Our press-shop customers punch pole segments for large generators, and they still have two people pulling blanks out of the die and squaring them by hand. We need an unloader and stacker that takes the blanks from the open press and builds straight stacks on pallets. We'd make about six a year, on 400 V.

Each stroke gives two tapered segments of 0.5 mm electrical steel, 0.8 kg each. They are 610 mm long, 450 wide at one end and 215 at the other, and lie head to tail with 350 between centres. Each goes on its own stack, with edges true within 2 mm overall. Plan for 12 strokes a minute and two hours between pallet changes. Later dies will bring lengths from 600 to 750 and thicker sheet, up to 10 kg a stroke. Rate each pallet for 3 t. A power cut mustn't let anything fall, and whatever raises the pallets must lock for service as in EN 1570-1.

The press has two docking pads, 150 x 250, centred 1744 apart and 2238 above the floor. Each has two columns of three M12 threads, 116 apart at 80 pitch. Measured out from the pads into the press, the die starts at 900 mm and the blanks' far edge is at 1.75 m. The open die leaves a slot 900 wide, from 1440 to 1530 above the floor. Keep out of the die while it closes. For a die change, draw back to within 550 mm of the pads; two fitters may unbolt one part first. Behind the pads you have 7 m by 4.5 m. Trucks reach only one long side, with forks 50 thick and 800 across. We're a steel fabrication and machine shop: nothing over 1.2 m fits our mills, and the hall crane lifts 2 t.

## Design

**What the press leaves us**

Twelve strokes a minute give 5 s for each pair. Two hours make 1440 blanks a stack, or 720 mm. The slot in the die is only 90 mm high, while the blanks lie up to 850 mm inside it. So the piece that enters must be thin, and the transport behind it can be tall.

**A thin tray, then belts from above**

Running the conveyor into the die would save a handover, but a belt nose with its rollers is 161 mm high. A shuttle tray goes in instead. With its screw heads and leads it fills 1455 to 1505 above the floor, and it is 812 wide.

A belt under the blanks could only shed them at its end, so two stacks would need a diverter. Belts above the blanks can let go anywhere along a straight line, which puts two stations in a row. Vacuum would hold the blanks only while it runs; permanent magnets need no power.

Four 100 mm belts at 210 pitch run under magnets, 30 mm above the tray. At that gap the magnets pull about 40 N/m on 0.5 mm sheet. A blank has 0.67 m under the two inner lanes, so it feels 27 N against its weight of 7.6 N. The tray's skin and the magnets' covers are stainless 304, which doesn't shunt the field.

**Getting in or out in 0.74 s**

The tray hangs from two arms on aluminium sleds, which run on size 25 rails outside the lanes. One servo drives both sides through AT10 belts and a cross coupling. Two separate servos could rack the tray if one faulted.

- Speed: 3000 rpm through 12:1 on a 78-tooth pulley gives 3.25 m/s. At 10 m/s² the full 1350 stroke takes 1.35/3.25 + 3.25/10 = 0.74 s.
- Force: about 130 kg, counting pulleys and rotor, needs 1.3 kN. The drive gives 1.4 kN rated and 3.5 kN peak.
- Grip: two electromagnets under each blank pull 160 N each. With a 5 kg blank and friction of 0.15, (320 + 49) x 0.15 = 55 N, enough for 11 m/s² away from the belts' magnets.
- Overrun: the shuttle carries 690 J and the motor may add 175 J. The two dampers at each end take 1240 J.

The pulleys sit on taper locking bushes, so no key can work loose under reversal. Peak torque is 3.5 kN x 0.124 m = 434 N m, against 900 N m for a bush.

**Dropping two blanks on two stacks**

One shaft drives all four belts at 2.45 m/s. The leading blank travels 5.07 m to the rear station, with one stop while the other falls at the front. At 5 m/s² that takes 5.07/2.45 + 2 x 0.49 = 3.05 s. Allowing 0.3 s a drop, it comes to 3.65 s.

The magnets draw up the belts' steel cords with about 820 N and two blanks with 540 N. At friction of 0.25 that is 340 N of drag, or 26 N m on the drums; the motor is rated at 90 N m.

Over each station the magnets are electro-permanent: a pulse releases them, and without current they hold. Each module has seven zones of 150, so the trailing blank can go while the leading one stays up. At the front station its 1050 length covers a 450 blank plus the lanes' 600 travel; at the rear it covers the blank until the lanes stand 70 forward of their working place.

Below, eight fingers form a pocket with ramps on top and about 1 mm of play each way. Their tops pass 6 mm under blanks on the belts. The side guides set the pocket from 560 to 960 long, and rows of holes set the stop fingers to the blank's flanks.

**Making room for a die change**

Fixed lanes would block the die cart, because their noses stand about 800 mm out from the pads in work. The lanes therefore hang from three yokes on six rail blocks, and a braked servo with two pinions rolls them back 400. The tray comes off with four M10 screws and its leads. The foremost parts are then the shuttle's idlers, at 474.

**Lifting 3 t from a low start**

A pair of lifting columns would have to be kept in step, so each station has a single scissor with 1.4 m arms and one cylinder. It raises the pallet's top from 651 to about 1478, a travel of 827.

The hard point is the bottom, where the arms lie at 9 degrees. Load, pallet and moving frame come to about 3.6 t. The cylinder moves 1 mm for 3.57 mm of lift there, so it needs 35.3 kN x 3.57 = 126 kN. A 100 mm bore at 180 bar gives 141 kN. The rod pin stands 160 above the arm's centreline; on that line it would need 324 kN.

The ram beam, 152 x 127 with a 12.7 wall, sees 141 kN x 1183/4 over 264 cm³, or 158 MPa if the ram pushed level. Its slope of 16 degrees brings the corners to about 200 MPa, so the base beams, arms and levers are S355. Pins are 42CrMo4, 40 mm across, in flanged bushes except at the cylinder's eyes.

Driven rollers take the pallet out sideways by 1716 in 11.4 s. Forks enter between the end stops, 1120 apart, with 70 mm of height under the ribs.

**A frame that no mill can take**

Four posts carry a welded frame of 152 x 254 tube. The front posts stand back, which leaves 1650 clear near the press. Half a tonne at that free end bends the two long beams about 1.4 mm, counting the span behind the posts. The docks have vertical slots with 19 mm of adjustment up and down.

A 6 m weldment can't be machined here. Each rail seat is milled as a loose bar, at most 954 long, and screwed to welded pads over laminated shims that bring the seats into plane within 0.05. Two seats end to end carry each 1914 shuttle rail.

At six a year, tooling for castings makes no sense. Frames are sawn tube and laser-cut plate; shafts and pins are turned or ground bar. Lift lugs and arms are bored loose, then welded on with a mandrel through each pair. Pins stand still in 40.2 seats, which absorb what the jig leaves out of line.

**Bought parts, cables and assembly**

Servos, rails, magnets, toothed belts, rollers, cylinders and power packs are bought. Two cable chains feed the lanes and a third feeds the shuttle. All of the supply comes through one terminal box on the left front post.

The order is posts, top frame, shuttle beams, yokes, lanes built on the bench, side guides, then docks and tray. The stations slide in last. Each lane belt is tensioned at its own nose. A new one must be welded endless on its lane, which makes belt changes slow.

**Check against the brief**

The model doesn't yet have the thicker pallet ribs, the pan with its screws moved, the control's limits on the shuttle's and lanes' travel, the 24 V backup, the stronger magnet bars, the gentler braking for 5 kg blanks, the long noses on the anvils or the moved limit sensor that this list calls for.

- Taking the blanks: not shown. The tray can't get under blanks on the lower die, so the upper one must lift and drop them. The buyer must say if it does; otherwise a lifter is needed.
- 12 strokes a minute: met on paper, 3.65 s of 5 s, which leaves 1.35 s for the handover from the tray. Release time is to be tested, and the buyer must confirm that the die stays open for the shuttle's 1.5 s plus loading.
- Two hours between pallets: met with 0.5 sheet, 827 of lift travel for a 720 stack. Thicker sheet fills a pallet sooner: 5 kg blanks of this outline are 3.1 thick, so 827 takes 264, or 22 minutes. That stays open until the buyer says what will do.
- Stack true within 2 mm: the pocket allows about 1 mm; to be tested with falling blanks.
- Lengths from 600 to 750: partly missed. The guides cover them, but blanks longer than about 630 would lie on the tray's outer screw heads, which stand 5 mm proud. They need a pan with its screws moved.
- 10 kg a stroke: the tray's grip is met on paper. Whether the belts lift thicker blanks across 30 mm is to be tested. On 0.5 sheet they pull 27 N, and a 5 kg blank weighs 49 N, so the magnet bars above the tray must be stronger unless a pull test on the thicker sheet shows 49 N with some to spare. Stronger bars add drag on the belts. Any pull above 49 N also takes the blank's weight off the tray and leaves less than 320 x 0.15 = 48 N of grip, or 9.6 m/s², so the shuttle must brake 5 kg blanks at 8 m/s² instead of 10.
- 3 t a pallet: met on cylinder force, with only 12% in hand for friction, which has to be worked out. A pallet's busiest rib takes half of a 3 t stack, 14.7 kN on a 1190 span, or 190 MPa of S235's 235; that leaves little for shocks, so the ribs need thicker walls. The base's corner welds carry about 60 kN each and need a proof load.
- Reach of 1.75 m: met, 1.86 m to the blanks' far edge with the arms still 15 mm short of the die. The last 100 mm of outward stroke would run the arms into it, so the control must bar that. An overrun would hit the die before the dampers at that end act, so their anvils, which the rails keep from moving back, need noses 200 mm long, and the limit sensor must sit 200 mm nearer the stacks. That stops the arms 55 mm short of the die and still reaches 1.75 m.
- Slot: met, with 15 mm below and 25 above. The tray's spars sag about 6 mm at the tip under its own weight and 10 kg, and the arms add to that, so running clearance is to be tested.
- Clear of the closing die: met with the lanes in their working place, about 810 against 900. Their forward stop would let them reach about 1010, so the control must hold them back.
- Die change within 550: met at 474, with the tray off.
- Docking pads: met, 150 x 250 plates 1744 apart and 2238 up, with slots 116 apart at 80 pitch.
- Floor space: met, 6.18 x 4.12 m with the track motors and cables. The fence and control cabinet still need a place.
- Truck access from one side: met for the forks. The end stop's beam keeps the truck's front about 0.87 m from the pallet's middle, so the truck must be rated for 3 t and the pallet at that distance.
- Power cut: partly missed. Belts and lifts hold, but the tray's magnets need current, so a blank could slide off a moving tray. The 24 V supply needs a backup.
- Service lock: met, two bolts behind the lower wheels. Even under 3.6 t each takes 26 kN, which bends it to 390 MPa against 750 for 42CrMo4. There is no trip bar, so the machine needs a fenced cell.
- 2 t crane: met by estimate. The top frame is 19 m of tube at 39 kg/m plus stringers and hangers, about 1.1 t.
- 1.2 m mills: partly missed. The lifts' arms are 1.5 m long, so their bores need a larger machine. All eight must go out to a shop that can bore three holes over 1.4 m in one setting, which adds cost and freight.
- 400 V: met, all motors and power packs are 400 V types.

design.py (build123d, millimetres) builds the pieces and their assembly, and ends with product, the parts list, where each made piece names the folder of its shop programs. Its other words: bodies: what moves as one, the first standing still; joins: how the copies of a body hold; joints: a tree, each at 0 in the pose drawn; stops: copies that meet at the end of a range; loops: pins that close a linkage; couples: gears, screws, belts and cables; cables: drawn only; order: each copy with the way it comes from, and how far; show: about six seconds of the product at work; stands: false if it is held, hung or bolted down; mounted: what a wall, door or bench holds; bends: pressed aside as the other moves; yearly: how many are made in a year; spec: the ratings, loads, sizes and flows of such a product; drives: what moves each axis; tools: tool points with their payload. Part 1 of 5:

FILE: design.py
"""Overhead magnetic-belt stacker for rotor and stator laminations: shuttle tray, four belt lanes, two lift stations.
x runs across the frame, y along it away from the press (y = 0 is its front face), z up from the floor."""
import itertools
import math
from collections import defaultdict
from contextlib import contextmanager

from build123d import *


X, Y, Z = Vector(1, 0, 0), Vector(0, 1, 0), Vector(0, 0, 1)
SIDES = (1, -1)


def pm(half, middle=0):
    return (middle - half, middle + half)


def row(pitch, count):
    return tuple((i - (count - 1) / 2) * pitch for i in range(count))


def grid(*values):
    """Points at every combination of the given x, y and z."""
    return list(itertools.product(*(v if isinstance(v, (tuple, list)) else (v,) for v in values)))


T2, T3, T5, T6, T10, T13, T16, T19, T25 = 1.52, 3.04, 4.76, 6.35, 9.53, 12.7, 15.88, 19.05, 25.4
WALL2, WALL3 = 1.5, 3
S25, S38, S51, S76, S102, S127, S152 = 25.4, 38.1, 50.8, 76.2, 101.6, 127, 152.4
CLEAR = {3: 3.4, 4: 4.5, 5: 5.5, 6: 6.6, 8: 9, 10: 11, 12: 13.5, 14: 16, 16: 18}
PITCH = {3: 0.5, 4: 0.7, 5: 0.8, 6: 1, 8: 1.25, 10: 1.5, 12: 1.75, 14: 2, 16: 2, 22: 1.5, 33: 1.5}
WASHER_T, HANGER_WASHER_T, LARGE_WASHER_T = 1.6, 2, 2.5  # ISO 7089 M8, M10 and M14
RACK_WASHER_T = 1.6  # ISO 7093 M6

# ---- Top frame and posts
FRAME_W, FRAME_L, FRAME_TOP, BEAM_H = 2000, 5980, 2160, 254
FRAME_Z = FRAME_TOP - BEAM_H
BEAM_X = (FRAME_W - S152) / 2
BAY_W = FRAME_W - 2 * S152
BAY_PITCH = 1910
CROSS_Y = (S152 / 2, S152 / 2 + BAY_PITCH, S152 / 2 + 2 * BAY_PITCH, FRAME_L - S152 / 2)
BAY_Y = tuple((a + b) / 2 for a, b in zip(CROSS_Y, CROSS_Y[1:]))
STRINGER_X = 315
POST_Y = (1725, 5890)
FOOT, ANCHORS = 300, 230
HEAD_W, HEAD_L, HEAD_Y = 150, 490, -155
HEAD_Z = FRAME_Z - T25 - T19
HEAD_BOLTS = (pm(48), (-205, 20))
GUSSET_L, GUSSET_H = 290, 350
DOCK_X, DOCK_Y, DOCK_Z = 872, -135, 2238
DOCK_W, DOCK_H, DOCK_BASE_W, PAD = 150, 250, 200, 150
DOCK_BOLTS = (pm(70), pm(52))
DOCK_SCREWS, DOCK_SLOT, DOCK_SLOT_X, DOCK_RIB_X = row(80, 3), (52, CLEAR[12]), 58, 36
DOCK_SINK = 26.9  # for ISO 10642 M12
GUARD_W, GUARD_H, GUARD_Y, GUARD_Z = 1684, 1150, 1680, 655
GUARD_BOLT_X, GUARD_BOLT_Z = (GUARD_W - S25) / 2, 450
GUARD_SLEEVE, ARM_SLEEVE = (15.875, 3.4, S25), (19.05, 4, S38)  # outside, wall and length of the crush sleeves
MESH_PITCH, MESH_HOLE, MESH_COUNT = 15, 12, (54, 72)
MAST_Y, MAST_OUT, MAST_H, MAST_BOLT = {1: (2580, 4540), -1: (2450, 4390)}, 40, 425, 34
DUCT_W, DUCT_H, DUCT_Z, DUCT_Y = 156, 30, FRAME_Z + 14, (1980, 5080)
LAMP_D, LAMP_BASE, LAMP_LENS, LAMP_CAP = 68, 35, 60, 14
TRUNK_W, TRUNK_H, TRUNK_L, TRUNK_Z = 15, 30, 1800, 1970

# ---- Size 25 profile rails (ISO 12090)
RAIL_W, RAIL_H, RAIL_SINK, RAIL_PITCH = 23, 22, 9, 120  # every second rail screw
BLOCK_W, BLOCK_L, BLOCK_H, BLOCK_BOLT = 48, 84, 40, 17.5
BUFFER_D, BUFFER_L, BUFFER_Z, STOP_BOLT, STOP_SINK = 20, 15, 28, 11, 8
SEAT_END, SHOULDER_H = 45, 3.5
SEAT_BOLTS, SEAT_HOLE, SEAT_POCKET, SEAT_SINK = {"Carriage": row(180, 4), "Shuttle": row(200, 5)}, 11, 19, 6.5  # M8, with 1.5 of room all round
PEEL_D, PEEL_T = 32, 2  # laminated shims, peeled at fitting to between 0.5 and 3.5
SEAT_DROP = T13 + PEEL_T + T13  # pad, shim and seat

# ---- Shafts 25, 40 and 50 h6 with DIN 6885 keys, UCP205, UCP208 and UCF210 bearings, gearmotors, racks
BORE, LARGE_BORE, DRUM_BORE, SHAFT_PLAY, HUB_WALL = 25, 40, 50, 0.01, 12
SHAFT_D, HUB_D = BORE - SHAFT_PLAY, BORE + 2 * HUB_WALL
KEYS = {BORE: (8, 7, 8.5, 15.8), DRUM_BORE: (14, 9, 19.5, 28.8)}  # width, height, and from the axis to the keyseat's floor and the keyway's top
KEY_W, KEY_H, KEY_FLOOR = KEYS[BORE][:3]
KEY_L, LONG_KEY, SERVO_GRIP = 32, 70, 80
LOCKING_D, LOCKING_L = {LARGE_BORE: 65, DRUM_BORE: 80}, 40
PILLOW_H, PILLOW_BOLT, PILLOW_FOOT = 36.5, 52.5, 15
LARGE_PILLOW_H, LARGE_PILLOW_BOLT, LARGE_PILLOW_FOOT = 49.2, 68.5, 18
FLANGED_W, FLANGED_BOLTS, FLANGED_FOOT, FLANGED_MIDDLE = 143, (pm(55.5), pm(55.5)), 18, 22
RING_WALL, RING_GRUB = 6, 23
SERVO_FLANGE, SERVO_BOLT, SERVO_SPIGOT, FLANGE_T = 142, 58.3, 110, 15  # four M10 on a 165 circle
SERVO_BOLTS = (pm(SERVO_BOLT), pm(SERVO_BOLT))
BEVEL_SIZE, BEVEL_BOLTS, BEVEL_SPIGOT = 100, (pm(65), pm(22)), 56
ROLL_GEAR_SIZE, ROLL_GEAR_BOLTS = 130, (pm(80), pm(45))
MODULE, PINION_TEETH, FACE, PINION_HUB, RACK_BACK, RACK_HOLE_Z = 2, 30, 25, 18, 22, 13
PINION_R, TOOTH_PITCH = MODULE * PINION_TEETH / 2, math.pi * MODULE
CLAMP_L, CLAMP_GRIP = 40, 38
CLAMP_HUBS = {BORE: (64, 21, 8, 10), LARGE_BORE: (96, 32, 12, 4)}  # outside, place and size of the screws, folds of the bellows

# ---- Lanes; their z = 0 is the underside of the lane beam
LANE_X, LANE_Z = row(210, 4), 1610
BELT_W, BELT_T, DRUM_D, DRUM_TEETH = 100, 3, 154.8, 98  # AT5
TAPE_T = 1  # under the belts' return runs
BELT_GUIDE = 2  # drum flanges and nose cheeks stand so far up the belt's edges
NOSE_Y, NOSE_D, NOSE_W, NOSE_BLOCK = -890, 60, 99, 72
NOSE_STEP, NOSE_REAR = 59, 111
NOSE_Z = (DRUM_D - NOSE_D) / 2
NOSE_BOLT_Y, NOSE_BOLT_Z = 78, (20, 56)
SLACKEN, TAKE_UP = 10, 20  # each nose slides back and forward; 6 of take-up give its belt 1.5 kN
LANE_FRONT, LANE_REAR, DRUM_Y = NOSE_Y + NOSE_REAR + SLACKEN + 1, 5200, 5300
TAIL_BOLTS, TAIL_L = (-225, -175, -125), 250
JACK_X, JACK_Y, JACK_L, JACK_THREAD = 58.5, NOSE_Y + NOSE_STEP + SLACKEN + 10, 76, 24
NUT_BAR_L, TAIL_SIDES = 145, ((2, -1), (3, 1), (4, 1))  # the lanes and sides that take the two tail cheeks and the torque arm
TORQUE_BUSH_D, TORQUE_BUSH_L = 32, 28
IDLER_BEARING = (20, 47, 14)  # 6204
PRESS, JOURNAL, LEAD_IN = 0.02, 0.012, 0.5  # N7 housings, k5 journals
MAGNET_W, MAGNET_H, MAGNET_GRIP, MAGNET_END, MAGNET_FRONT = 96, 75, 18, 80, -825
BAR_L, ZONE_L, ZONES = 435, 150, 7
MAGNET_L = ZONES * ZONE_L
MAGNETS = (*[BAR_L] * 7, MAGNET_L, BAR_L, BAR_L, MAGNET_L)  # switched over each station wherever the carriage stands, permanent elsewhere
MAGNET_Y = tuple(MAGNET_FRONT + sum(MAGNETS[:i]) + n / 2 for i, n in enumerate(MAGNETS))
TROUGH_W, TROUGH_H, TROUGH_BOLT_Z = MAGNET_W + 0.4 + 2 * T2, 30, 17
ENTRY_Y, ENTRY_BOLT, ENTRY_BOLT_Z = -638, 35, 18
ENTRY_HEAD_Y = -610  # the entry sensor's laser head, over the blanks on the lane's inner flank
SENSOR_T, SENSOR_BOLT, SENSOR_Z = 12, 18, 48
LANE_SENSOR_Y = {0: -430, 2: -210}

# ---- Lane carriage
CARRIAGE_RANGE = (-200, 400)
CARRIAGE_RAIL_L = CARRIAGE_RANGE[1] - CARRIAGE_RANGE[0] + BLOCK_L
YOKE_L, YOKE_Z = 830, 1700
YOKE_TOP = YOKE_Z + S76
TRAVEL_Y, TRAVEL_Z = BAY_Y[1] - 16 * TOOTH_PITCH, 1884  # the pinion shaft
YOKE_Y = (298, TRAVEL_Y + PILLOW_H + T19 + S76 / 2, 4300)
LUG_X, LUG_H = (S127 + S25) / 2, 76
LANE_HANGER_W, LANE_HANGER_Z = 190, (12, 190)
LANE_HANGER_Y = YOKE_Y[0] - S76 / 2 - T19
LANE_HANGER_BOLT = 72
LANE_HANGER_BOLT_X = tuple(x + d for x in LANE_X for d in pm(LANE_HANGER_BOLT))
YOKE_BOLT_X = tuple(x + d for x in LANE_X for d in pm(LUG_X))
SADDLE_Y = 85
SADDLE_Z = FRAME_Z - SEAT_DROP - BLOCK_H - T13
RACK_X = STRINGER_X - S102 / 2 - FACE / 2
RACK_L, RACK_BOLTS = 112 * TOOTH_PITCH, row(200, 4)
RACK_HOLE = 9  # M6, with 1.5 of room all round to set each rack to its pinion
STAND_X = 120
PLUG_X, PLUG_Z, PLUG_T, LAMP_PLUG_Y = 42, 1722, 22, 1810
BOX_W, BOX_H, BOX_D, BOX_WALL, BOX_Z, BOX_BOSS = 200, 120, 66, 3, 1760, 12
BOX_BOLTS, LID_BOLTS, BOARD_BOLTS = (pm(60), YOKE_Z + S76 / 2 - BOX_Z), (pm(93), pm(53)), (pm(80), pm(38))
BOARD_W, BOARD_H, BOARD_T = 170, 86, 2.4
GLAND_X, GLAND_Z = row(33, 4), 36
LANE_SOCKET_Y, SUPPLY_SOCKET, SENSOR_SOCKET, RELEASE_SOCKET, SOCKET_H = 13, (-77, -16), (73.5, 13), (0, -33), 9  # on the board
CHAIN_X, CHAIN_W, CHAIN_T, CHAIN_R, CHAIN_SLOPE = (-120, 195), 125, 55, 215, 30
CHAIN_FOOT_Z, CHAIN_RISE, CHAIN_TAIL, CHAIN_LIFT = 2070, 180, 130, 3
GUTTER_W, GUTTER_H, GUTTER_L, GUTTER_Y, GUTTER_BOLTS = 152, 28, 750, -115, (-212, 75)
BRACKET_T, BRACKET_PLAY = 5, 1.5  # the brackets at the chains' far ends
CHAIN_FOOT_Y, CHAIN_END_Z = FRAME_L - S152 - T13 - CHAIN_LIFT - CHAIN_T / 2, YOKE_TOP + T13 + T3 + BRACKET_T + BRACKET_PLAY + CHAIN_T / 2
CHAIN_WAY = Y.rotate(Axis.X, CHAIN_SLOPE)
CHAIN_RUN = (CHAIN_FOOT_Z + CHAIN_RISE + CHAIN_R * (2 * CHAIN_WAY.Y - 1) - CHAIN_END_Z) / CHAIN_WAY.Z
BRACKET_Y = round(CHAIN_FOOT_Y - CHAIN_R * (1 + 2 * CHAIN_WAY.Z) - CHAIN_RUN * CHAIN_WAY.Y - CHAIN_TAIL)

# ---- Shuttle
FLANK_X, FLANK_FRONT = 585, -600
SLED_T, RISER_L = 17, 130
FLANK_TOP = FRAME_Z - T25 - PEEL_T - T25 - T19
FLANK_Z = FLANK_TOP - S127
FLANK_BOLTS = (pm(58), pm(50))
SHUTTLE_STROKE, SHUTTLE_BLOCK_Y = (-100, 1250), (-280, 80)
SLED_Y, SLED_L = sum(SHUTTLE_BLOCK_Y) / 2, 460
DAMPER_D, DAMPER_GAP, DAMPER_STROKE, DAMPER_ROD, DAMPER_BODY = 33, 10, 50, 81, 108
DAMPER_X, DAMPER_DROP, DAMPER_TIP, DAMPER_LUG = 567, 31, 304, 108
DAMPER_BOLTS = (pm(17), row(22, 3))
ANVIL_L, ANVIL_STEM, ANVIL_EAR, ANVIL_BOLT = 100, 40, 24, 33
SHUTTLE_RANGE = (SHUTTLE_STROKE[0] - DAMPER_GAP, SHUTTLE_STROKE[1] + DAMPER_GAP)  # until the dampers touch; the rails run on for their stroke
ANVIL_Y = tuple(SLED_Y + end + d for end, d in zip(SHUTTLE_RANGE, pm(DAMPER_TIP + ANVIL_STEM / 2)))
LIMIT_Y = tuple(SLED_Y + end + d for end, d in zip(SHUTTLE_STROKE, pm((SLED_L + DAMPER_GAP) / 2)))
LIMIT_Z = FLANK_Z + 24
SHUTTLE_RAIL_L = SHUTTLE_RANGE[1] - SHUTTLE_RANGE[0] + SHUTTLE_BLOCK_Y[1] - SHUTTLE_BLOCK_Y[0] + BLOCK_L + 2 * DAMPER_STROKE
SHUTTLE_RAIL_Y = (sum(SHUTTLE_RANGE) + sum(SHUTTLE_BLOCK_Y)) / 2
SHUTTLE_SEAT_PITCH = 8 * RAIL_PITCH
SLED_Z, ANVIL_Z = FLANK_Z - SEAT_DROP - BLOCK_H - SLED_T, FLANK_Z - T13
TOOTHED_X, TOOTHED_W = 492, 50
RIM_T, RIM_H, BELT_PLAY = 3, 5, 2  # the flanges of pulleys and idlers
GRIP_W, GRIP_L, GRIP_H, GRIP_BOLT = 88.9, 90, T19, 33
TOOTHED_Z = SLED_Z - GRIP_H
IDLER_Y, IDLER_D, IDLER_W, IDLER_GAP = -560, 76, 58, 60
IDLER_Z = TOOTHED_Z + IDLER_D / 2
IDLER_TAKE_UP, IDLER_BACK = 12, 36
BELT_PITCH, GRIP_TEETH, GROOVE_W, GROOVE_H, GROOVE_FLANK = 10, 8, 7.5, 2.6, 25  # for AT10 teeth (ISO 17396)
ROOF_W, ROOF_L, ROOF_X, ROOF_Y = 210, 120, 550, -543
ROOF_BOLTS = (pm((IDLER_GAP + T13) / 2, TOOTHED_X - ROOF_X), pm(35))
PULLEY_Y, PULLEY_D, PULLEY_TEETH = 2450, 246.4, 78  # AT10
PULLEY_Z = TOOTHED_Z + PULLEY_D / 2
FLANK_REAR = PULLEY_Y - LARGE_PILLOW_H - T25
PULLEY_BEARING_X, MOTOR_X = (570, 680), FLANK_X - S76 / 2
STUB_X, STUB_L = 420, 295
TRAY_TOP, TRAY_FRONT, TRAY_L, TRAY_LIP, SPAR_X = 1500, -2060, 1075, 40, 385
TRAY_W, TRAY_NOTCH = 2 * SPAR_X + S38 + 2 * T2 + 0.4, 5
SPAR_Z = TRAY_TOP - T2 - S38 / 2
SPAR_Y = (TRAY_FRONT + 4, -80)
BEARER_Y, BEARER_BOLT_X = (-1940, -1677, -1221, -1380), (*pm(345), *pm(140))
TRAY_BOLTS = [*grid(BEARER_BOLT_X[:2], BEARER_Y[:2]), (BEARER_BOLT_X[3], BEARER_Y[0]), (BEARER_BOLT_X[2], BEARER_Y[2])]
BOSS_D, BLANK_SWITCH_X = 15.875, pm(150)
HOLDER_L, HOLDER_W, HOLDERS, HOLDER_BOLT_X = 500, 35, 2, pm(220)  # the magnets under each blank
TRAY_WINDOW, TRAY_WINDOWS, TRAY_EDGE = (20, 26), (*grid(pm(140), -1990), (-140, -1185)), 25
OUTRIGGER_Y = (-965, -815)
ARM_X, ARM_TIP, ARM_L, ARM_TAPER, ARM_TIP_H, ARM_ROOT_Y = 612, -1020, 1000, 345, 42, (-310, -153, -60)
ARM_SLOPE = math.degrees(math.atan((S102 - ARM_TIP_H) / ARM_TAPER))
WEB_X, WEB_Y, WEB_TOP_Y = ARM_X - T19 / 2, (-330, -25), pm(140, SLED_Y)
WEB_BOLT_Y = tuple(SLED_Y + y for y in row(80, 4))
SHELF_Z, SHELF_W, SHELF_H, SHELF_Y = 1570, 248, 50, (-225, 270)
SHELF_BOLTS = (pm(80, SLED_Y), 32)
LOOP_X, LOOP_W, LOOP_T, LOOP_R, LOOP_FOOT_Y, LOOP_RUNS = 715, 70, 40, 115, 140, (235, 725)
LOOP_TOP = SHELF_Z + T5 + CHAIN_LIFT + 2 * LOOP_R
HOOD_W, HOOD_H, HOOD_Y = 140, 56, (480, 1895)
HOOD_X, HOOD_Z = FLANK_X + (S76 + HOOD_W) / 2, LOOP_TOP + LOOP_T + BRACKET_T + BRACKET_PLAY + T3
LOOP_END_Y = LOOP_FOOT_Y - LOOP_RUNS[0] + LOOP_RUNS[1]
IO_X, IO_Y, IO_BOLT, IO_EAR = 810, (-120, 170), 82, 5
BLANK_L, BLANK_WIDE, BLANK_NARROW, BLANK_T, BLANK_OFFSET, BLANK_Y = 610, 450, 215, 0.5, 10, (-1425, -1775)

# ---- Side guides
HANGER_X, HANGER_Y, HANGER_TOP, HANGER_FOOT = 875, (1960, 3430, 4900), 450, 170
LINE_X, LINE_Z = HANGER_X + T19 / 2 + PILLOW_H, 1560
LINE_BEARING_Y, LINE_COUPLING_L = (40, 130), 1195
LINE_PINION_Y = 1 - T13 - BLOCK_H
LINE_STUBS = ((-55, 360), (-46, 241), (-156, 508))  # start from the hanger's front edge, and length
FLAT_GEAR_Y, FLAT_GEAR_W, FLAT_GEAR_RISE, FLAT_SERVO = 235, 116, 72, (80, 150)
FLAT_EYE_Y, FLAT_EYE_Z, FLAT_CAP, FLAT_CAP_D = 150, 110, (56, 98, 140), 76  # its torque eye on the hanger, and the end of its round terminal cap
GUIDE_RANGE, GUIDE_X, GUIDE_Z, GUIDE_REAR = (-100, 100), 430, 1485, 5300  # about mid-travel
GUIDE_IN = GUIDE_RANGE[1]
GUIDE_RAIL_L, GUIDE_RAIL_X, GUIDE_RAIL_Z = GUIDE_RANGE[1] - GUIDE_RANGE[0] + BLOCK_L, 820, 1645
GUIDE_RACK_L, GUIDE_RACK_X, GUIDE_RACK_BOLTS = 40 * TOOTH_PITCH, LINE_X + GUIDE_IN - 16 * TOOTH_PITCH, row(100, 3)
GUIDE_FRONT = HANGER_Y[0] - BLOCK_H - 30
STACK_LEAD_Y = GUIDE_FRONT - 60  # the stack sensors' leads drop to the terminal box ahead of the left guide's path
# A blank falls into a pocket of eight fingers, whose ramps square it; the top of the stack stays between their upright lands
FINGER_REACH, SIDE_FINGER_Y, FINGER_L, FINGER_LAND, FINGER_RAMP, POCKET_PLAY = 50, 85, 110, 12, 24, 0.5
GUIDE_SETTING = GUIDE_X - FINGER_REACH - BLANK_L / 2 - BLANK_OFFSET
STRIP_PITCH, STRIP_FIRST, STRIP_LAST, STRIP_LEAD_Y, GROMMET_D = 20, 130, 390, 50, 7
FINGER_SLOT, FINGER_SPACER = 62, 80
LIP_W, LIP_T, LIP_DROP = 24, 3, 8  # rubber lips reach down to an empty pallet

# ---- Roller beds and pallets; heights with the lift down
STATION_Y = (2845, 4895)
RAISED = (0, 575)
BED_L, BED_Y, BED_Z, TRACK_X, FENCE_H = 1560, 712, 352, 1716, 95.25
FENCE_LEAD = 60  # the slant of the fences' ends, which steers a pallet in
TIE_X, LEG_X, LEG_W, LEG_Z, LEG_BOLT_Z, SHANK_TOP = 560, 480, 88.9, 122, (235, 290), 330
LEG_HEAD_L, LEG_HEAD_BOLTS = 165, (pm(65), 4)
REST_D, REST_L, REST_GAP, REST_Y, DECK_POST_TOP = 80, 85, 40, 300, 550  # levelling feet, good for 10 up or down
BUMPER_D, BUMPER_L, STOP_W, STOP_H = 60, 30, 190, 130
CHAIN_PITCH, SPROCKET_TEETH, SPROCKET_HUB, SPROCKET_Y = 15.875, 15, 61.6, (25, 50)  # 10B-1
SPROCKET_R = CHAIN_PITCH / 2 / math.sin(math.pi / SPROCKET_TEETH)
ROLLER_D, ROLLER_Z, ROLLER_PITCH = 89, 445, (40 - SPROCKET_TEETH) * CHAIN_PITCH / 2  # chains of 40 links
ROLLER_X = row(ROLLER_PITCH, 8)
PALLET_SWITCH_X = 700
BIGHT_L, BIGHT_W = 600, 160  # the lead of a lowered deck lies in a bight on the floor, which the rising deck takes up
COVER_L, COVER_W, COVER_H, COVER_Z, COVER_BOLTS = 1490, 70, 36, 496, (row(400, 4), 22)
PALLET_L, PALLET_W, RUNNER_Y, RUNNER_H, PALLET_H, PALLET_RIBS = BED_L - 2 * BUMPER_L, 1400, 595, 69.85, 88.9, 6
RUNNER_Z, STOP_Z = ROLLER_Z + (ROLLER_D + RUNNER_H) / 2, BED_Z + S127 - S51
RIB_PITCH = (PALLET_L - S51) / (PALLET_RIBS - 1)
PALLET_X = (855, 0)

# ---- Scissor lifts
SCISSOR_L, SCISSOR_END, SCISSOR_WAIST, SCISSOR_Y, PIVOT_X = 1400, 50, 110, 498, -840
PIN_D, BUSH_D, BUSH_FLANGE, WHEEL_D, WHEEL_W = 40, 44, 2, 107, T25
SERVICE_HOLE, SIGHT_HOLE = 50, 14  # the way in for the jig's mandrels and for circlip pliers, and a sensor's view of a wheel
PIN_PLAY, PIN_HEAD_D, KEEPER_R = 0.04, 68, 27  # f7 pins in the bushes; a screw through the head keeps each from turning
PIN_SEAT = PIN_D + 0.2  # where a pin stands still, with room for what the welding jig leaves out of line
TORQUE_TUBE, TUBE_PLAY = 139.7, 1.5
PIN_HEAD, CLIP_GROOVE, CLIP_SLOT, CLIP_T, END_PLAY = 6, 37.5, 1.85, 1.75, 0.3  # DIN 471
LAYER, SHIM_T, SIDE_PLAY = T25 + BUSH_FLANGE, 1.8, 0.2  # shims are picked at fitting, up to 4 a side, to suit the welded frames' widths
SHIM_GAP = SHIM_T + SIDE_PLAY
OUTER_Y = SCISSOR_Y + LAYER + SHIM_GAP
SPACER_D, SPACER_L = 74, OUTER_Y - SCISSOR_Y
PIVOT_Z, LUG_L = T10 + WHEEL_D / 2, 70
LIFT_X, LIFT_Y, LIFT_FLANGE = (PIVOT_X - LUG_L, 600), 601, 44.45
PIVOT_LAP, RAM_LAP, BASE_BEAM_Y = 2, 5, LIFT_Y - T10  # the base channels lap the beams' ends until their flanges meet the round corners
TORQUE_TUBE_X, LEVER, TAIL_TUBE_X, OUTER_TUBE_X = 430, (560, 160), 1250, 130  # along the arm
LEVER_L, LEVER_ANGLE = math.hypot(LEVER[0] - TORQUE_TUBE_X, LEVER[1]), math.degrees(math.atan2(LEVER[1], LEVER[0] - TORQUE_TUBE_X))
RAM_X, RAM_BORE, RAM_ROD, RAM_STROKE, RAM_FLOOR, PISTON = LIFT_X[1] - LUG_L, 100, 56, 360, 110, 60
RAM_SPARE = 10  # stroke left when the deck stands on its feet
FLANGE_BAR_X, FLANGE_BAR_T = (40, TIE_X - S76 / 2), 15.875
LOCK_X, LOCK_L, LOCK_THROW, LOCK_SCREW, LOCK_SLEEVE = 378, 150, 35, 62, (S38, T6, 80)
PACK_X, PACK_Y, PACK_BOLTS, SWITCH_X = 100, 250, (pm(150), pm(112)), (80, 540)
GRIP_AT, LIFT_ANCHORS, EARTH_Y = (-58, 420), (pm(110), pm(480)), 100
TERMINAL_Z, TERMINAL_SIZE, TERMINAL_D, TERMINAL_BOLTS = 1000, 360, 150, (pm(140), pm(200))


def scissor_angle(raised):
    return math.degrees(math.asin((BED_Z + raised - 2 * PIVOT_Z) / SCISSOR_L))


def ram_line(raised):
    """From the cylinder's foot pin to its rod pin."""
    return Vector(PIVOT_X - RAM_X, 0, 0) + Vector(LEVER[0], 0, LEVER[1]).rotate(Axis.Y, -scissor_angle(raised))


RAM_CLOSED = ram_line(0).length

# ---- Materials and finishes
STEEL, S355, C45, DC01 = "mild steel S235", "structural steel S355", "steel C45", "steel DC01"
ALLOY, ALU, STAINLESS = "alloy steel 42CrMo4", "aluminium 6061-T6", "stainless steel 304"  # 42CrMo4 as sold, quenched and tempered
WHITE, ORANGE, YELLOW, DARK = "#e4e4dc paint", "#f2400c paint", "#d6920a paint", "#1e1f21 paint"
BLACKENED, BRIGHT, ZINC, BLACK_PLASTIC, GREY_PLASTIC = "blackened steel", "ground steel", "zinc steel", "#1c1d1f plastic", "#8d9093 plastic"
PIECES = {}


def made(name, material=STEEL, finish=WHITE, **more):
    """Lists a piece that the shop makes; its folder is named after its function."""
    def listed(function):
        PIECES[name] = {"folder": function.__name__.removeprefix("make_"), "material": material, "finish": finish, **more}
        return function
    return listed


def bought(name, sold_as, material, finish, grams=None, **more):
    def listed(function):
        PIECES[name] = {"bought": sold_as, "material": material, "finish": finish, **({"grams": grams} if grams else {}), **more}
        return function
    return listed


def tapped(d, points, way, depth, male=False):
    """Threads of a bought part, from points on the face that looks along way."""
    return [{"male": male, "d": d, "pitch": PITCH[d], "from": list(p), "to": list(Vector(p) - way * depth)} for p in points]


# ======================================================================== Sketches and features

def box_section(plane, w, h, wall):
    with BuildSketch(plane) as s:
        RectangleRounded(w, h, 2 * wall)
        RectangleRounded(w - 2 * wall, h - 2 * wall, wall, mode=Mode.SUBTRACT)
    return s.sketch


def channel_section(flange, h, wall):
    """Across X, with its back on y = 0 and its flanges toward +y."""
    with BuildSketch(Plane.YZ) as s:
        Rectangle(flange, h, align=(Align.MIN, Align.CENTER))
        with Locations((wall, 0)):
            Rectangle(flange, h - 2 * wall, align=(Align.MIN, Align.CENTER), mode=Mode.SUBTRACT)
    return s.sketch


def folded_section(plane, w, h, t, legs):
    """Sheet folded at a radius of one thickness: an L from its outer corner, or a U about its middle."""
    align = (Align.CENTER if legs == 2 else Align.MIN, Align.MIN)
    with BuildSketch(plane) as s:
        Rectangle(w, h, align=align)
        with Locations((t * (2 - legs), t)):
            Rectangle(w - legs * t, h, align=align, mode=Mode.SUBTRACT)
        for level, radius in ((t, t), (0, 2 * t)):
            fillet(s.vertices().filter_by_position(Axis.Y, level - 0.01, level + 0.01).sort_by(Axis.X)[:legs], radius)
    return s.sketch


def outline(plane, corners, radius=3):
    with BuildSketch(plane) as s:
        Polygon(*corners, align=None)
        if radius:
            fillet(s.vertices(), radius)
    return s.sketch


def oblong(plane, w, h, radius=4, middle=(0, 0)):
    with BuildSketch(plane) as s:
        with Locations(middle):
            RectangleRounded(w, h, radius)
    return s.sketch


def wrapped(plane, circles):
    """The outline of a band drawn tight round circles (u, v, radius), given anticlockwise."""
    runs = []
    for (u, v, r), (u2, v2, r2) in zip(circles, [*circles[1:], circles[0]]):
        turn = math.atan2(v2 - v, u2 - u) - math.acos((r - r2) / math.hypot(u2 - u, v2 - v))
        out = Vector(math.cos(turn), math.sin(turn))
        runs.append((Vector(u, v) + out * r, Vector(u2, v2) + out * r2))
    with BuildSketch(plane) as s:
        with BuildLine():
            for (a, b), (c, _) in zip(runs, [*runs[1:], runs[0]]):
                Line(a, b)
                TangentArc(b, c, tangent=b - a)
        make_face()
    return s.sketch


def perforated(xs, ys, first, bolts):
    """The face of a sheet with a field of square holes that starts at first, and holes for its screws."""
    def frame(across, up):
        return Wire.make_polygon([(across[0], up[0]), (across[1], up[0]), (across[1], up[1]), (across[0], up[1])])

    field = grid(*([start + i * MESH_PITCH for i in range(n)] for start, n in zip(first, MESH_COUNT)))
    mesh = [frame(pm(MESH_HOLE / 2, x), pm(MESH_HOLE / 2, y)) for x, y in field]
    return Face(frame(xs, ys), mesh + [Wire.make_circle(CLEAR[8] / 2, Plane((x, y, 0))) for x, y in bolts])


def aim(point, way, up=None):
    """A place whose z runs along way, and whose x points up where it can."""
    return Plane(point, x_dir=up if up is not None else (X if abs(way.Z) > 0.99 else Z), z_dir=way).location


def holes(d, points, way, depth=None):
    """Holes into the face that looks along way; a thread is drawn at its major diameter."""
    with Locations(*[aim(p, way) for p in points]):
        Hole(d / 2, depth)


def bored_seat(d, at, way, depth=None):
    with Locations(aim(at, way)):
        CounterSinkHole(d / 2, d / 2 + LEAD_IN, depth, counter_sink_angle=90)


def block(xs, ys, zs, mode=Mode.ADD):
    with Locations((sum(xs) / 2, sum(ys) / 2, sum(zs) / 2)):
        Box(abs(xs[1] - xs[0]), abs(ys[1] - ys[0]), abs(zs[1] - zs[0]), mode=mode)


def bosses(d, points, way, length, mode=Mode.ADD):
    with Locations(*[aim(p, way) for p in points]):
        Cylinder(d / 2, length, align=(Align.CENTER, Align.CENTER, Align.MIN), mode=mode)


def disc(d, z0, z1, mode=Mode.ADD):
    bosses(d, [(0, 0, z0)], Z, z1 - z0, mode)


def lead_in(p, rims, size=LEAD_IN):
    """Chamfers the round edges given as (diameter, z)."""
    circles = p.edges().filter_by(GeomType.CIRCLE)
    chamfer([e for e in circles if any(abs(e.radius - d / 2) < 0.004 and abs(e.arc_center.Z - z) < 0.01 for d, z in rims)], size)


def keyed_bore(z0, z1, d=BORE):
    width, *_, top = KEYS[d]
    disc(d, z0, z1, Mode.SUBTRACT)
    block((0, top), pm(width / 2), (z0, z1), Mode.SUBTRACT)


def rail_bolts(length):
    return row(RAIL_PITCH, int((length - 30) // RAIL_PITCH) + 1)


def stop_y(length):
    return length / 2 + BUFFER_L + T19 / 2


def seat_holes(length):
    """Across and along a rail's seat: the rail's screws and those of its two stops."""
    return grid(0, rail_bolts(length)) + grid(pm(STOP_BOLT), pm(stop_y(length)))


# ======================================================================== Top frame, posts, docks and guard

def long_beam(hand):
    with BuildPart() as p:
        extrude(box_section(Plane.XZ, S152, BEAM_H, T6), FRAME_L / 2 + 1, both=True)
        for s in SIDES:
            split(bisect_by=Plane((0, s * (FRAME_L - S152) / 2, 0), z_dir=(1, -s, 0)))
        holes(6, grid(S152 / 2, [y + d - FRAME_L / 2 for y in MAST_Y[hand] for d in pm(MAST_BOLT)], 0), X, 2 * T6)
    return p.part


@made("Right long beam")
def make_right_long_beam():
    return long_beam(1)


@made("Left long beam")
def make_left_long_beam():
    return long_beam(-1)


@made("End beam")
def make_end_beam():
    with BuildPart() as p:
        extrude(box_section(Plane.YZ, S152, BEAM_H, T6), FRAME_W / 2 + 1, both=True)
        for s in SIDES:
            split(bisect_by=Plane((s * BEAM_X, 0, 0), z_dir=(-s, -1, 0)))
    return p.part


@made("Cross beam")
def make_cross_beam():
    with BuildPart() as p:
        extrude(box_section(Plane.YZ, S152, BEAM_H, T6), BAY_W / 2, both=True)
    return p.part


@made("Front stringer")
def make_front_stringer():
    with BuildPart() as p:
        extrude(box_section(Plane.XZ, S102, S102, T5), (BAY_PITCH - S152) / 2, both=True)
        holes(4, [(0, LAMP_PLUG_Y - BAY_Y[0], S102 / 2)], Z, 2 * T5)
    return p.part


@made("Rack stringer")
def make_rack_stringer():
    with BuildPart() as p:
        extrude(box_section(Plane.XZ, S102, S102, T6), (BAY_PITCH - S152) / 2, both=True)
        holes(6, grid(-S102 / 2, RACK_BOLTS, TRAVEL_Z + PINION_R + RACK_HOLE_Z - FRAME_Z - S102 / 2), -X, 2 * T6)
    return p.part


@made("Rear stringer")
def make_rear_stringer():
    with BuildPart() as p:
        extrude(box_section(Plane.XZ, S102, S102, T5), (CROSS_Y[3] - CROSS_Y[2] - S152) / 2, both=True)
    return p.part


def bolting_plate(w, length, t, d, bolts):
    with BuildPart() as p:
        extrude(oblong(Plane.XY, w, length), t)
        holes(d, grid(*bolts, t), Z)
    return p.part


@made("Post pad")
def make_post_pad():
    return bolting_plate(HEAD_W, HEAD_L, T25, 16, HEAD_BOLTS)


@made("Post head")
def make_post_head():
    return bolting_plate(HEAD_W, HEAD_L, T19, CLEAR[16], HEAD_BOLTS)


@made("Post foot")
def make_post_foot():
    return bolting_plate(FOOT, FOOT, T19, CLEAR[16], (pm(ANCHORS / 2), pm(ANCHORS / 2)))  # for M16 floor anchors


@made("Post")
def make_post():
    with BuildPart() as p:
        extrude(box_section(Plane.XY, S152, S152, T6), HEAD_Z - T19)
        holes(6.5, [(0, S152 / 2, 60)], Y, 2 * T6)  # weld vent
    return p.part


@made("Post gusset")
def make_post_gusset():
    with BuildPart() as p:
        extrude(outline(Plane.YZ, [(0, 0), (-GUSSET_L, 0), (-GUSSET_L, -20), (-50, -GUSSET_H), (0, -GUSSET_H)]), T13 / 2, both=True)
    return p.part


@made("Dock pad")
def make_dock_pad():
    return bolting_plate(DOCK_BASE_W, PAD, T19, 12, DOCK_BOLTS)


@made("Dock base")
def make_dock_base():
    return bolting_plate(DOCK_BASE_W, PAD, T19, CLEAR[12], DOCK_BOLTS)


@made("Dock rib")
def make_dock_rib():
    front = DOCK_Y + 2 * T19
    with BuildPart() as p:
        extrude(outline(Plane.YZ, [(front, 0), (140, 0), (140, 25), (75, 75), (front, 100)]), T16 / 2, both=True)
    return p.part


def dock_face():
    """Its slots take the screws to the press."""
    with BuildSketch(Plane.XZ) as s:
        RectangleRounded(DOCK_W, DOCK_H, 4)
        with Locations(*grid(pm(DOCK_SLOT_X), DOCK_SCREWS)):
            SlotOverall(*DOCK_SLOT, rotation=90, mode=Mode.SUBTRACT)
    return s.sketch


@made("Dock back")
def make_dock_back():
    with BuildPart() as p:
        extrude(dock_face(), -T19)
        holes(12, grid(0, 0, DOCK_SCREWS), -Y)
    return p.part


@made("Dock plate", finish=BLACKENED)
def make_dock_plate():
    with BuildPart() as p:
        extrude(dock_face(), -T19)
        with Locations(*[aim(at, -Y) for at in grid(0, 0, DOCK_SCREWS)]):
            CounterSinkHole(CLEAR[12] / 2, DOCK_SINK / 2, counter_sink_angle=90)
    return p.part


@made("Guard tab")
def make_guard_tab():
    with BuildPart() as p:
        extrude(oblong(Plane.XZ, BAY_W - 2 * GUARD_BOLT_X, 60, 2), -T10)
        holes(8, [(0, 0, 0)], -Y)
    return p.part


@made("Guard stile", finish=YELLOW)
def make_guard_stile():
    with BuildPart() as p:
        extrude(box_section(Plane.XY, S25, S25, WALL2), GUARD_H / 2 - S25, both=True)
        holes(GUARD_SLEEVE[0], grid(0, 0, pm(GUARD_BOLT_Z)), -Y)
    return p.part


def sleeve(d, wall, length):
    with BuildPart() as p:
        disc(d, 0, length)
        Hole(d / 2 - wall)
    return p.part


@made("Guard sleeve", finish=YELLOW)
def make_guard_sleeve():
    return sleeve(*GUARD_SLEEVE)


@made("Guard rail", finish=YELLOW)
def make_guard_rail():
    with BuildPart() as p:
        extrude(box_section(Plane.YZ, S25, S25, WALL2), GUARD_W / 2, both=True)
    return p.part


MESH_FIRST = (MESH_PITCH - MESH_HOLE / 2, row(MESH_PITCH, MESH_COUNT[1])[0])
GUARD_SHEET = ((0, GUARD_W / 2 - 1), pm(GUARD_H / 2 - 4), MESH_FIRST, grid(GUARD_BOLT_X, pm(GUARD_BOLT_Z)))  # two like halves butt in the middle


@made("Guard sheet", DC01, YELLOW)
def make_guard_sheet():
    with BuildPart() as p:
        extrude(perforated(*GUARD_SHEET), T2, dir=Z, clean=False)
    return p.part


@made("Box strap")
def make_box_strap():
    with BuildPart() as p:
        extrude(oblong(Plane.YZ, TERMINAL_SIZE - 40, 40), -T10)
        holes(8, grid(0, (*TERMINAL_BOLTS[0], EARTH_Y), 0), X)
    return p.part


@made("Cable tray")
def make_cable_tray():
    with BuildPart() as p:
        extrude(folded_section(Plane.XZ, DUCT_W, DUCT_H, T3, 2), DUCT_Y[0] - DUCT_Y[1])
    return p.part


@made("Chain pad")
def make_chain_pad():
    with BuildPart() as p:
        extrude(oblong(Plane.XZ, CHAIN_W, 70), T13)
        holes(6, grid(pm(CHAIN_W / 4), 0, 0), Y)
    return p.part


# ======================================================================== Rail seats, stops and shafts

# No weldment is machined. Each seat is milled and drilled by itself, with a shoulder to line up its rail, and is screwed to pads
# on the painted frame or beam; a laminated shim at each screw brings the seats into one plane within 0.05, by level and taut wire.
def rail_seat(kind, length, end, bolts):
    with BuildPart() as p:
        block(pm(S51 / 2), pm(length / 2 + end), (0, T13))
        block((RAIL_W / 2, S51 / 2), pm(length / 2), (-SHOULDER_H, 0))
        holes(6, [(x, y, 0) for x, y in bolts], -Z)
        with Locations(*[aim(at, -Z) for at in grid(0, SEAT_BOLTS[kind], 0)]):
            CounterBoreHole(SEAT_HOLE / 2, SEAT_POCKET / 2, SEAT_SINK)
    return p.part


@made("Carriage rail seat", finish=ZINC)
def make_carriage_rail_seat():
    return rail_seat("Carriage", CARRIAGE_RAIL_L, SEAT_END, seat_holes(CARRIAGE_RAIL_L))


@made("Shuttle rail seat", finish=ZINC)
def make_shuttle_rail_seat():
    """Two of them, end to end, carry one rail."""
    length = SHUTTLE_RAIL_L - SHUTTLE_SEAT_PITCH
    return rail_seat("Shuttle", length, 0, grid(0, rail_bolts(length)))


@made("Seat pad")
def make_seat_pad():
    """The pads of one rail are welded on while screwed to a drilled template bar."""
    with BuildPart() as p:
        block(pm(S51 / 2), pm(S38 / 2), (0, T13))
        holes(8, [(0, 0, 0)], Z)
    return p.part


@made("Rail stop", finish=BLACKENED)
def make_rail_stop():
    with BuildPart() as p:
        block(pm(S38 / 2), pm(T19 / 2), (0, S38))
        with Locations(*grid(pm(STOP_BOLT), 0, S38)):
            CounterBoreHole(CLEAR[6] / 2, 5.5, STOP_SINK)
        holes(6, [(0, 0, BUFFER_Z)], Y)
    return p.part


def keyed_shaft(length, keys, bore=BORE):
    with BuildPart() as p:
        disc(bore - SHAFT_PLAY, 0, length)
        lead_in(p, grid(bore - SHAFT_PLAY, (0, length)), 0.3)
        for z, key in keys:
            width, high, floor, _ = KEYS[bore]
            with BuildSketch(Plane.YZ.offset(floor)):
                with Locations((0, z)):
                    SlotOverall(key, width - PRESS, rotation=90)  # P9
            extrude(amount=high, mode=Mode.SUBTRACT)
    return p.part


# Each shaft's length, and the middle and length of each of its keyseats
DRUM_SHAFT_X = LANE_X[0] - BELT_W / 2
BELT_MOTOR_X = LANE_X[-1] + S127 / 2 + T19
TRAVEL_SHAFT_L = 2 * RACK_X + FACE - 2
PINION_KEY = 21
SHAFTS = {
    "Drum shaft": (BELT_MOTOR_X + SERVO_GRIP - DRUM_SHAFT_X, [(BELT_MOTOR_X + SERVO_GRIP / 2 - DRUM_SHAFT_X, LONG_KEY)], DRUM_BORE),
    "Pulley shaft": (STUB_L, [], LARGE_BORE),
    "Travel shaft": (TRAVEL_SHAFT_L, grid((PINION_KEY, TRAVEL_SHAFT_L / 2 - STAND_X + BEVEL_SIZE / 2, TRAVEL_SHAFT_L - PINION_KEY), KEY_L)),
    "Front line shaft": (LINE_STUBS[0][1], [(PINION_KEY + LINE_PINION_Y - LINE_STUBS[0][0], KEY_L)]),
    "Middle line shaft": (LINE_STUBS[1][1], []),
    "Rear line shaft": (LINE_STUBS[2][1], grid((PINION_KEY + LINE_PINION_Y - LINE_STUBS[2][0], LINE_STUBS[2][1] - 65), KEY_L)),
    "Lock bolt": (LOCK_L, [(LOCK_SCREW + LOCK_THROW / 2, LOCK_THROW + 6)]),
}


@made("Drum shaft", C45, BRIGHT)
def make_drum_shaft():
    return keyed_shaft(*SHAFTS["Drum shaft"])


@made("Pulley shaft", C45, BRIGHT)
def make_pulley_shaft():
    return keyed_shaft(*SHAFTS["Pulley shaft"])


@made("Travel shaft", C45, BRIGHT)
def make_travel_shaft():
    return keyed_shaft(*SHAFTS["Travel shaft"])


@made("Front line shaft", C45, BRIGHT)
def make_front_line_shaft():
    return keyed_shaft(*SHAFTS["Front line shaft"])


@made("Middle line shaft", C45, BRIGHT)
def make_middle_line_shaft():
    return keyed_shaft(*SHAFTS["Middle line shaft"])


@made("Rear line shaft", C45, BRIGHT)
def make_rear_line_shaft():
    return keyed_shaft(*SHAFTS["Rear line shaft"])


def idler_roller(d, width, rim=0):
    _, outside, seat = IDLER_BEARING
    with BuildPart() as p:
        disc(d, *pm(width / 2))
        for s in SIDES:
            bosses(d + 2 * rim, [(0, 0, s * width / 2)], -s * Z, RIM_T)
            holes(outside - PRESS, [(0, 0, s * width / 2)], s * Z, seat)
        Hole(outside / 2 - 3)
        lead_in(p, grid((d + 2 * rim, outside - PRESS), pm(width / 2)))
    return p.part


def idler_axle(length, width):
    bore, _, seat = IDLER_BEARING
    with BuildPart() as p:
        disc(bore + JOURNAL, *pm(length / 2))
        disc(S25, *pm(width / 2 - seat))
        lead_in(p, grid(bore + JOURNAL, pm(length / 2)))
        for s in SIDES:
            holes(8, [(0, 0, s * length / 2)], s * Z, 16)
    return p.part


# ======================================================================== Shuttle beams and shuttle

@made("Beam pad")
def make_beam_pad():
    return bolting_plate(PAD, PAD, T25, 12, FLANK_BOLTS)


@made("Beam foot")
def make_beam_foot():
    return bolting_plate(PAD, PAD, T19, CLEAR[12], FLANK_BOLTS)


@made("Beam shim")
def make_beam_shim():
    return bolting_plate(PAD, PAD, T25, CLEAR[12], FLANK_BOLTS)


@made("Beam riser")
def make_beam_riser():
    """Lifts the rear foot and its screws clear of the belt."""
    with BuildPart() as p:
        block(pm(S51 / 2), pm(RISER_L / 2), (0, T25))
    return p.part


@made("Shuttle beam")
def make_shuttle_beam():
    with BuildPart() as p:
        extrude(box_section(Plane.XZ, S76, S127, T5), FLANK_FRONT + T5 - FLANK_REAR)
        holes(6.5, [(0, 2600, -S127 / 2)], -Z, 2 * T5)  # weld vent
        holes(4, grid(-S76 / 2, [y + d - FLANK_FRONT - T5 for y in LIMIT_Y for d in pm(SENSOR_BOLT)], LIMIT_Z - FLANK_Z - S127 / 2), -X, 2 * T5)
    return p.part


@made("Beam cap")
def make_beam_cap():
    with BuildPart() as p:
        extrude(oblong(Plane.XZ, S76, S127, 2 * T5), -T5)
    return p.part


@made("Bearing plate")
def make_bearing_plate():
    with BuildPart() as p:
        extrude(oblong(Plane.XZ, 180, 210, middle=(sum(PULLEY_BEARING_X) / 2, 10)), T25 / 2, both=True)
        holes(14, grid(PULLEY_BEARING_X, 0, pm(LARGE_PILLOW_BOLT)), Y)
    return p.part


@made("Shuttle motor plate")
def make_shuttle_motor_plate():
    with BuildPart() as p:
        extrude(outline(Plane.YZ, [(-84, -84), (84, -84), (84, 84), (-230, 84), (-230, 0)], 6), -T19)
        holes(SERVO_SPIGOT, [(0, 0, 0)], X)
        holes(10, grid(0, *SERVO_BOLTS), X)
    return p.part


@made("Idler roof")
def make_idler_roof():
    with BuildPart() as p:
        extrude(oblong(Plane.XY, ROOF_W, ROOF_L), T13 / 2, both=True)
        holes(CLEAR[6], grid(*ROOF_BOLTS, 0), Z)
        holes(12, grid(DAMPER_X - ROOF_X, pm(ANVIL_BOLT, ANVIL_Y[0] - ROOF_Y), 0), Z)
    return p.part


@made("Anvil pad")
def make_anvil_pad():
    return bolting_plate(S38, ANVIL_L, T13, 12, (0, pm(ANVIL_BOLT)))


@made("Damper anvil", finish=BLACKENED)
def make_damper_anvil():
    """A damper strikes it with 11 kN, which bends the stem to 130 MPa and pulls 16 kN on the nearer screw."""
    half = [(ANVIL_STEM / 2, SLED_Z - DAMPER_DROP - 20 - ANVIL_Z), (ANVIL_STEM / 2, -ANVIL_EAR), (ANVIL_L / 2, -ANVIL_EAR), (ANVIL_L / 2, 0)]
    with BuildPart() as p:
        extrude(outline(Plane.YZ, half + [(-y, z) for y, z in half[::-1]]), T25 / 2, both=True)
        holes(CLEAR[12], grid(0, pm(ANVIL_BOLT), 0), Z)
    return p.part


@made("Damper lug", ALU, "aluminium")
def make_damper_lug():
    """Its six screws hold 18 kN by friction, against the damper's 11."""
    with BuildPart() as p:
        block(pm(S51 / 2), pm(S76 / 2), pm(DAMPER_DROP))
        holes(DAMPER_D, [(0, 0, 0)], Y)
        holes(8, grid(*DAMPER_BOLTS, DAMPER_DROP), Z, 15)
    return p.part


@made("Idler cheek", finish=BLACKENED)
def make_idler_cheek():
    """A jack screw from behind pushes the axle's screw along the slot, which tensions the belt."""
    top, middle = FLANK_Z - T13 - IDLER_Z, ROOF_Y - IDLER_Y
    corners = [(middle - 52, -30), (IDLER_BACK, -30), (IDLER_BACK, 16), (middle + 52, 28), (middle + 52, top), (middle - 52, top)]
    with BuildPart() as p:
        extrude(outline(Plane.YZ, corners), T13 / 2, both=True)
        with BuildSketch(Plane.YZ):
            SlotCenterToCenter(IDLER_TAKE_UP, CLEAR[8])
        extrude(amount=T13, both=True, mode=Mode.SUBTRACT)
        holes(6, [(0, IDLER_BACK, 0)], Y, IDLER_BACK)
        holes(6, grid(0, [middle + y for y in ROOF_BOLTS[1]], top), Z, 15)
    return p.part


@made("Shuttle idler", ALU, "aluminium")
def make_shuttle_idler():
    return idler_roller(IDLER_D, IDLER_W, RIM_H)


@made("Shuttle idler axle", C45, "steel")
def make_shuttle_idler_axle():
    return idler_axle(IDLER_GAP, IDLER_W)


SLED_BLOCK_BOLTS = (pm(BLOCK_BOLT, FLANK_X), [y + d - SLED_Y for y in SHUTTLE_BLOCK_Y for d in pm(BLOCK_BOLT)])
SLED_BOLTS = [*((DAMPER_X + x, lug + y, SLED_T) for x, y, lug in grid(*DAMPER_BOLTS, pm(DAMPER_LUG))), *((WEB_X, y - SLED_Y, SLED_T) for y in WEB_BOLT_Y)]

@made("Sled plate", ALU, "aluminium")
def make_sled_plate():
    with BuildPart() as p:
        extrude(oblong(Plane.XY, 194, SLED_L, middle=(543, 0)), SLED_T)
        holes(CLEAR[6], grid(*SLED_BLOCK_BOLTS, 0), Z)
        holes(CLEAR[8], SLED_BOLTS, Z)
        holes(8, grid(pm(GRIP_BOLT, TOOTHED_X), [y - SLED_Y for y in SHUTTLE_BLOCK_Y], 0), Z)
    return p.part


@made("Sled web", ALU, "aluminium")
def make_sled_web():
    """The step leaves room for a key on the front block's screws."""
    (front, rear), (step_y, heel), low = WEB_Y, WEB_TOP_Y, SPAR_Z - S38 / 2 - SLED_Z
    with BuildPart() as p:
        extrude(outline(Plane.YZ, [(heel, -40), (heel, 0), (step_y, 0), (step_y, low + S102), (front, low + S102), (front, low), (rear, low)]), T19 / 2, both=True)
        holes(10, grid(0, ARM_ROOT_Y, SPAR_Z - SLED_Z), X)
        holes(8, grid(0, SHELF_BOLTS[0], SHELF_Z + SHELF_BOLTS[1] - SLED_Z), X)
        holes(8, grid(0, WEB_BOLT_Y, 0), Z, 20)
    return p.part


@made("Belt grip", ALU, "aluminium")
def make_belt_grip():
    with BuildPart() as p:
        block(pm(GRIP_W / 2), pm(GRIP_L / 2), (0, GRIP_H))
        with BuildSketch(Plane.YZ):
            with Locations(*grid(row(BELT_PITCH, GRIP_TEETH), 0)):
                Trapezoid(GROOVE_W, GROOVE_H, 90 - GROOVE_FLANK, align=(Align.CENTER, Align.MIN))
        extrude(amount=GRIP_W / 2, both=True, mode=Mode.SUBTRACT)
        holes(CLEAR[8], grid(pm(GRIP_BOLT), 0, 0), Z)
    return p.part


@made("Belt clamp", ALU, "aluminium")
def make_belt_clamp():
    return bolting_plate(GRIP_W, GRIP_L, T10, CLEAR[8], (pm(GRIP_BOLT), 0))


ARM_BOLTS = grid(-S38 / 2, [y - ARM_TIP for y in (*OUTRIGGER_Y, *ARM_ROOT_Y)], (S38 - S102) / 2)


@made("Shuttle arm", finish=ORANGE)
def make_shuttle_arm():
    tip = ARM_TIP_H - S102 / 2
    with BuildPart() as p:
        extrude(box_section(Plane.XZ, S38, S102, WALL3), -ARM_L)
        split(bisect_by=Plane((0, 0, tip), z_dir=(-Z).rotate(Axis.X, ARM_SLOPE)))
        holes(ARM_SLEEVE[0], ARM_BOLTS, X)
    return p.part


@made("Arm sleeve", finish=ORANGE)
def make_arm_sleeve():
    return sleeve(*ARM_SLEEVE)


@made("Arm strap", finish=ORANGE)
def make_arm_strap():
    with BuildPart() as p:
        extrude(oblong(Plane.XY, S38, 115, 2, (0, 122)), T3)
    return p.part


@made("Tray spar", ALU, "aluminium")
def make_tray_spar():
    with BuildPart() as p:
        extrude(box_section(Plane.XZ, S38, S38, WALL3), SPAR_Y[0] - SPAR_Y[1])
    return p.part


@made("Tray rung", ALU, "aluminium")
def make_tray_rung():
    with BuildPart() as p:
        block(pm(SPAR_X - S38 / 2), pm(S38 / 2), pm(S38 / 2))
    return p.part


@made("Tray bearer", ALU, "aluminium")
def make_tray_bearer():
    with BuildPart() as p:
        extrude(box_section(Plane.YZ, S38, S38, WALL3), SPAR_X - S38 / 2, both=True)
        holes(BOSS_D, grid(BEARER_BOLT_X, 0, 0), Z)
        holes(BOSS_D, grid(HOLDER_BOLT_X, 0, 0), Y)
    return p.part


@made("Tray boss", ALU, "aluminium")
def make_tray_boss():
    with BuildPart() as p:
        disc(BOSS_D, *pm(S38 / 2))
        holes(6, [(0, 0, S38 / 2)], Z, 18)
    return p.part


@made("Switch pad", ALU, "aluminium")
def make_switch_pad():
    with BuildPart() as p:
        block(pm(S25 / 2), pm(S51 / 2), (0, T10))
        holes(4, grid(0, pm(SENSOR_BOLT), 0), Z)
    return p.part


@made("Tray tie", ALU, "aluminium")
def make_tray_tie():
    with BuildPart() as p:
        extrude(box_section(Plane.XZ, S25, S38, WALL3), (OUTRIGGER_Y[1] - OUTRIGGER_Y[0] - S38) / 2, both=True)
    return p.part


@made("Outrigger", ALU, "aluminium")
def make_outrigger():
    with BuildPart() as p:
        block((SPAR_X + S38 / 2 - ARM_X, 0), pm(S38 / 2), pm(S38 / 2))
        holes(10, [(0, 0, 0)], X, 26)
    return p.part


@made("Tray pan", STAINLESS, "stainless steel")
def make_tray_pan():
    """Upside down, as it is folded: the outside of its front lip lies on y = 0."""
    with BuildPart() as p:
        extrude(folded_section(Plane.XZ.offset(-TRAY_NOTCH), TRAY_W, TRAY_LIP, T2, 2), TRAY_NOTCH - TRAY_L)
        extrude(folded_section(Plane.YZ, 2 * TRAY_NOTCH, TRAY_LIP, T2, 1), TRAY_W / 2 - TRAY_NOTCH, both=True)
        holes(CLEAR[6], [(-x, y - TRAY_FRONT, 0) for x, y in TRAY_BOLTS], Z)
        for x, y in TRAY_WINDOWS:
            extrude(oblong(Plane.XY, *TRAY_WINDOW, 2, (-x, y - TRAY_FRONT)), T2, mode=Mode.SUBTRACT)
    return p.part


@made("Tray edge", STAINLESS, "stainless steel")
def make_tray_edge():
    """A wear strip along the edge that enters the die."""
    with BuildPart() as p:
        extrude(oblong(Plane.XY, TRAY_W - 2 * TRAY_NOTCH, TRAY_EDGE, 2, (0, TRAY_NOTCH + TRAY_EDGE / 2)), T2)
    return p.part


@made("Tray washer", STAINLESS, "stainless steel")
def make_tray_washer():
    with BuildPart() as p:
        disc(36, 0, T2)
        Hole(CLEAR[6] / 2)
    return p.part


@made("Chain shelf", finish=ZINC)
def make_chain_shelf():
    with BuildPart() as p:
        extrude(folded_section(Plane.XZ.offset(-SHELF_Y[0]), SHELF_W, SHELF_H, T5, 1), SHELF_Y[0] - SHELF_Y[1])
        holes(CLEAR[8], grid(0, *SHELF_BOLTS), X)
        holes(CLEAR[6], grid(pm(LOOP_W / 4, LOOP_X - ARM_X), LOOP_FOOT_Y + 25, 0), Z)
        holes(4, grid(IO_X - ARM_X, [y + d for y in IO_Y for d in pm(IO_BOLT)], 0), Z)
    return p.part


@made("Chain hood")
def make_chain_hood():
    with BuildPart() as p:
        extrude(folded_section(Plane.XZ, HOOD_W, HOOD_H, T3, 2), HOOD_Y[0] - HOOD_Y[1])
        holes(CLEAR[6], [(x + HOOD_X - LOOP_X, y + LOOP_END_Y - HOOD_Y[0], 0) for x, y, _ in chain_bolts(LOOP_W)], Z)
    return p.part


# ======================================================================== Lane carriage and lanes

@made("Yoke")
def make_yoke():
    with BuildPart() as p:
        extrude(box_section(Plane.YZ, S76, S76, T6), YOKE_L / 2, both=True)
        holes(CLEAR[10], grid(YOKE_BOLT_X, 0, 0), Z)
        holes(18, grid(YOKE_BOLT_X, 0, S76 / 2), Z, 2 * T6)  # lets the heads through to the lower wall
    return p.part


@made("Front yoke")
def make_front_yoke():
    with BuildPart() as p:
        extrude(box_section(Plane.YZ, S76, S76, T6), LANE_X[-1] + LANE_HANGER_W / 2, both=True)
        holes(CLEAR[12], grid(LANE_HANGER_BOLT_X, 0, 0), Y)  # wide for M10, so that each lane is set to height
        holes(23, grid(LANE_HANGER_BOLT_X, S76 / 2, 0), Y, 2 * T6)  # lets heads and washers through to the front wall
        holes(6, grid(BOX_BOLTS[0], S76 / 2, 0), Y, 2 * T6)
    return p.part


@made("Lane hanger")
def make_lane_hanger():
    """Stands astride its lane, and lets the belt's return run through."""
    (low, top), arch = LANE_HANGER_Z, YOKE_Z - LANE_Z
    inside, outside = S127 / 2, LANE_HANGER_W / 2
    half = [(inside, arch), (inside, low), (outside, low), (outside, top)]
    with BuildPart() as p:
        extrude(outline(Plane.XZ, half + [(-x, z) for x, z in half[::-1]], 4), -T19)
        holes(10, grid(pm(LANE_HANGER_BOLT), 0, arch + S76 / 2), Y)
        holes(4, [(PLUG_X, 0, PLUG_Z - LANE_Z)], -Y, 10)
    return p.part


@made("Yoke riser")
def make_yoke_riser():
    with BuildPart() as p:
        extrude(box_section(Plane.XY, S76, S51, T5), SADDLE_Z - YOKE_TOP)
    return p.part
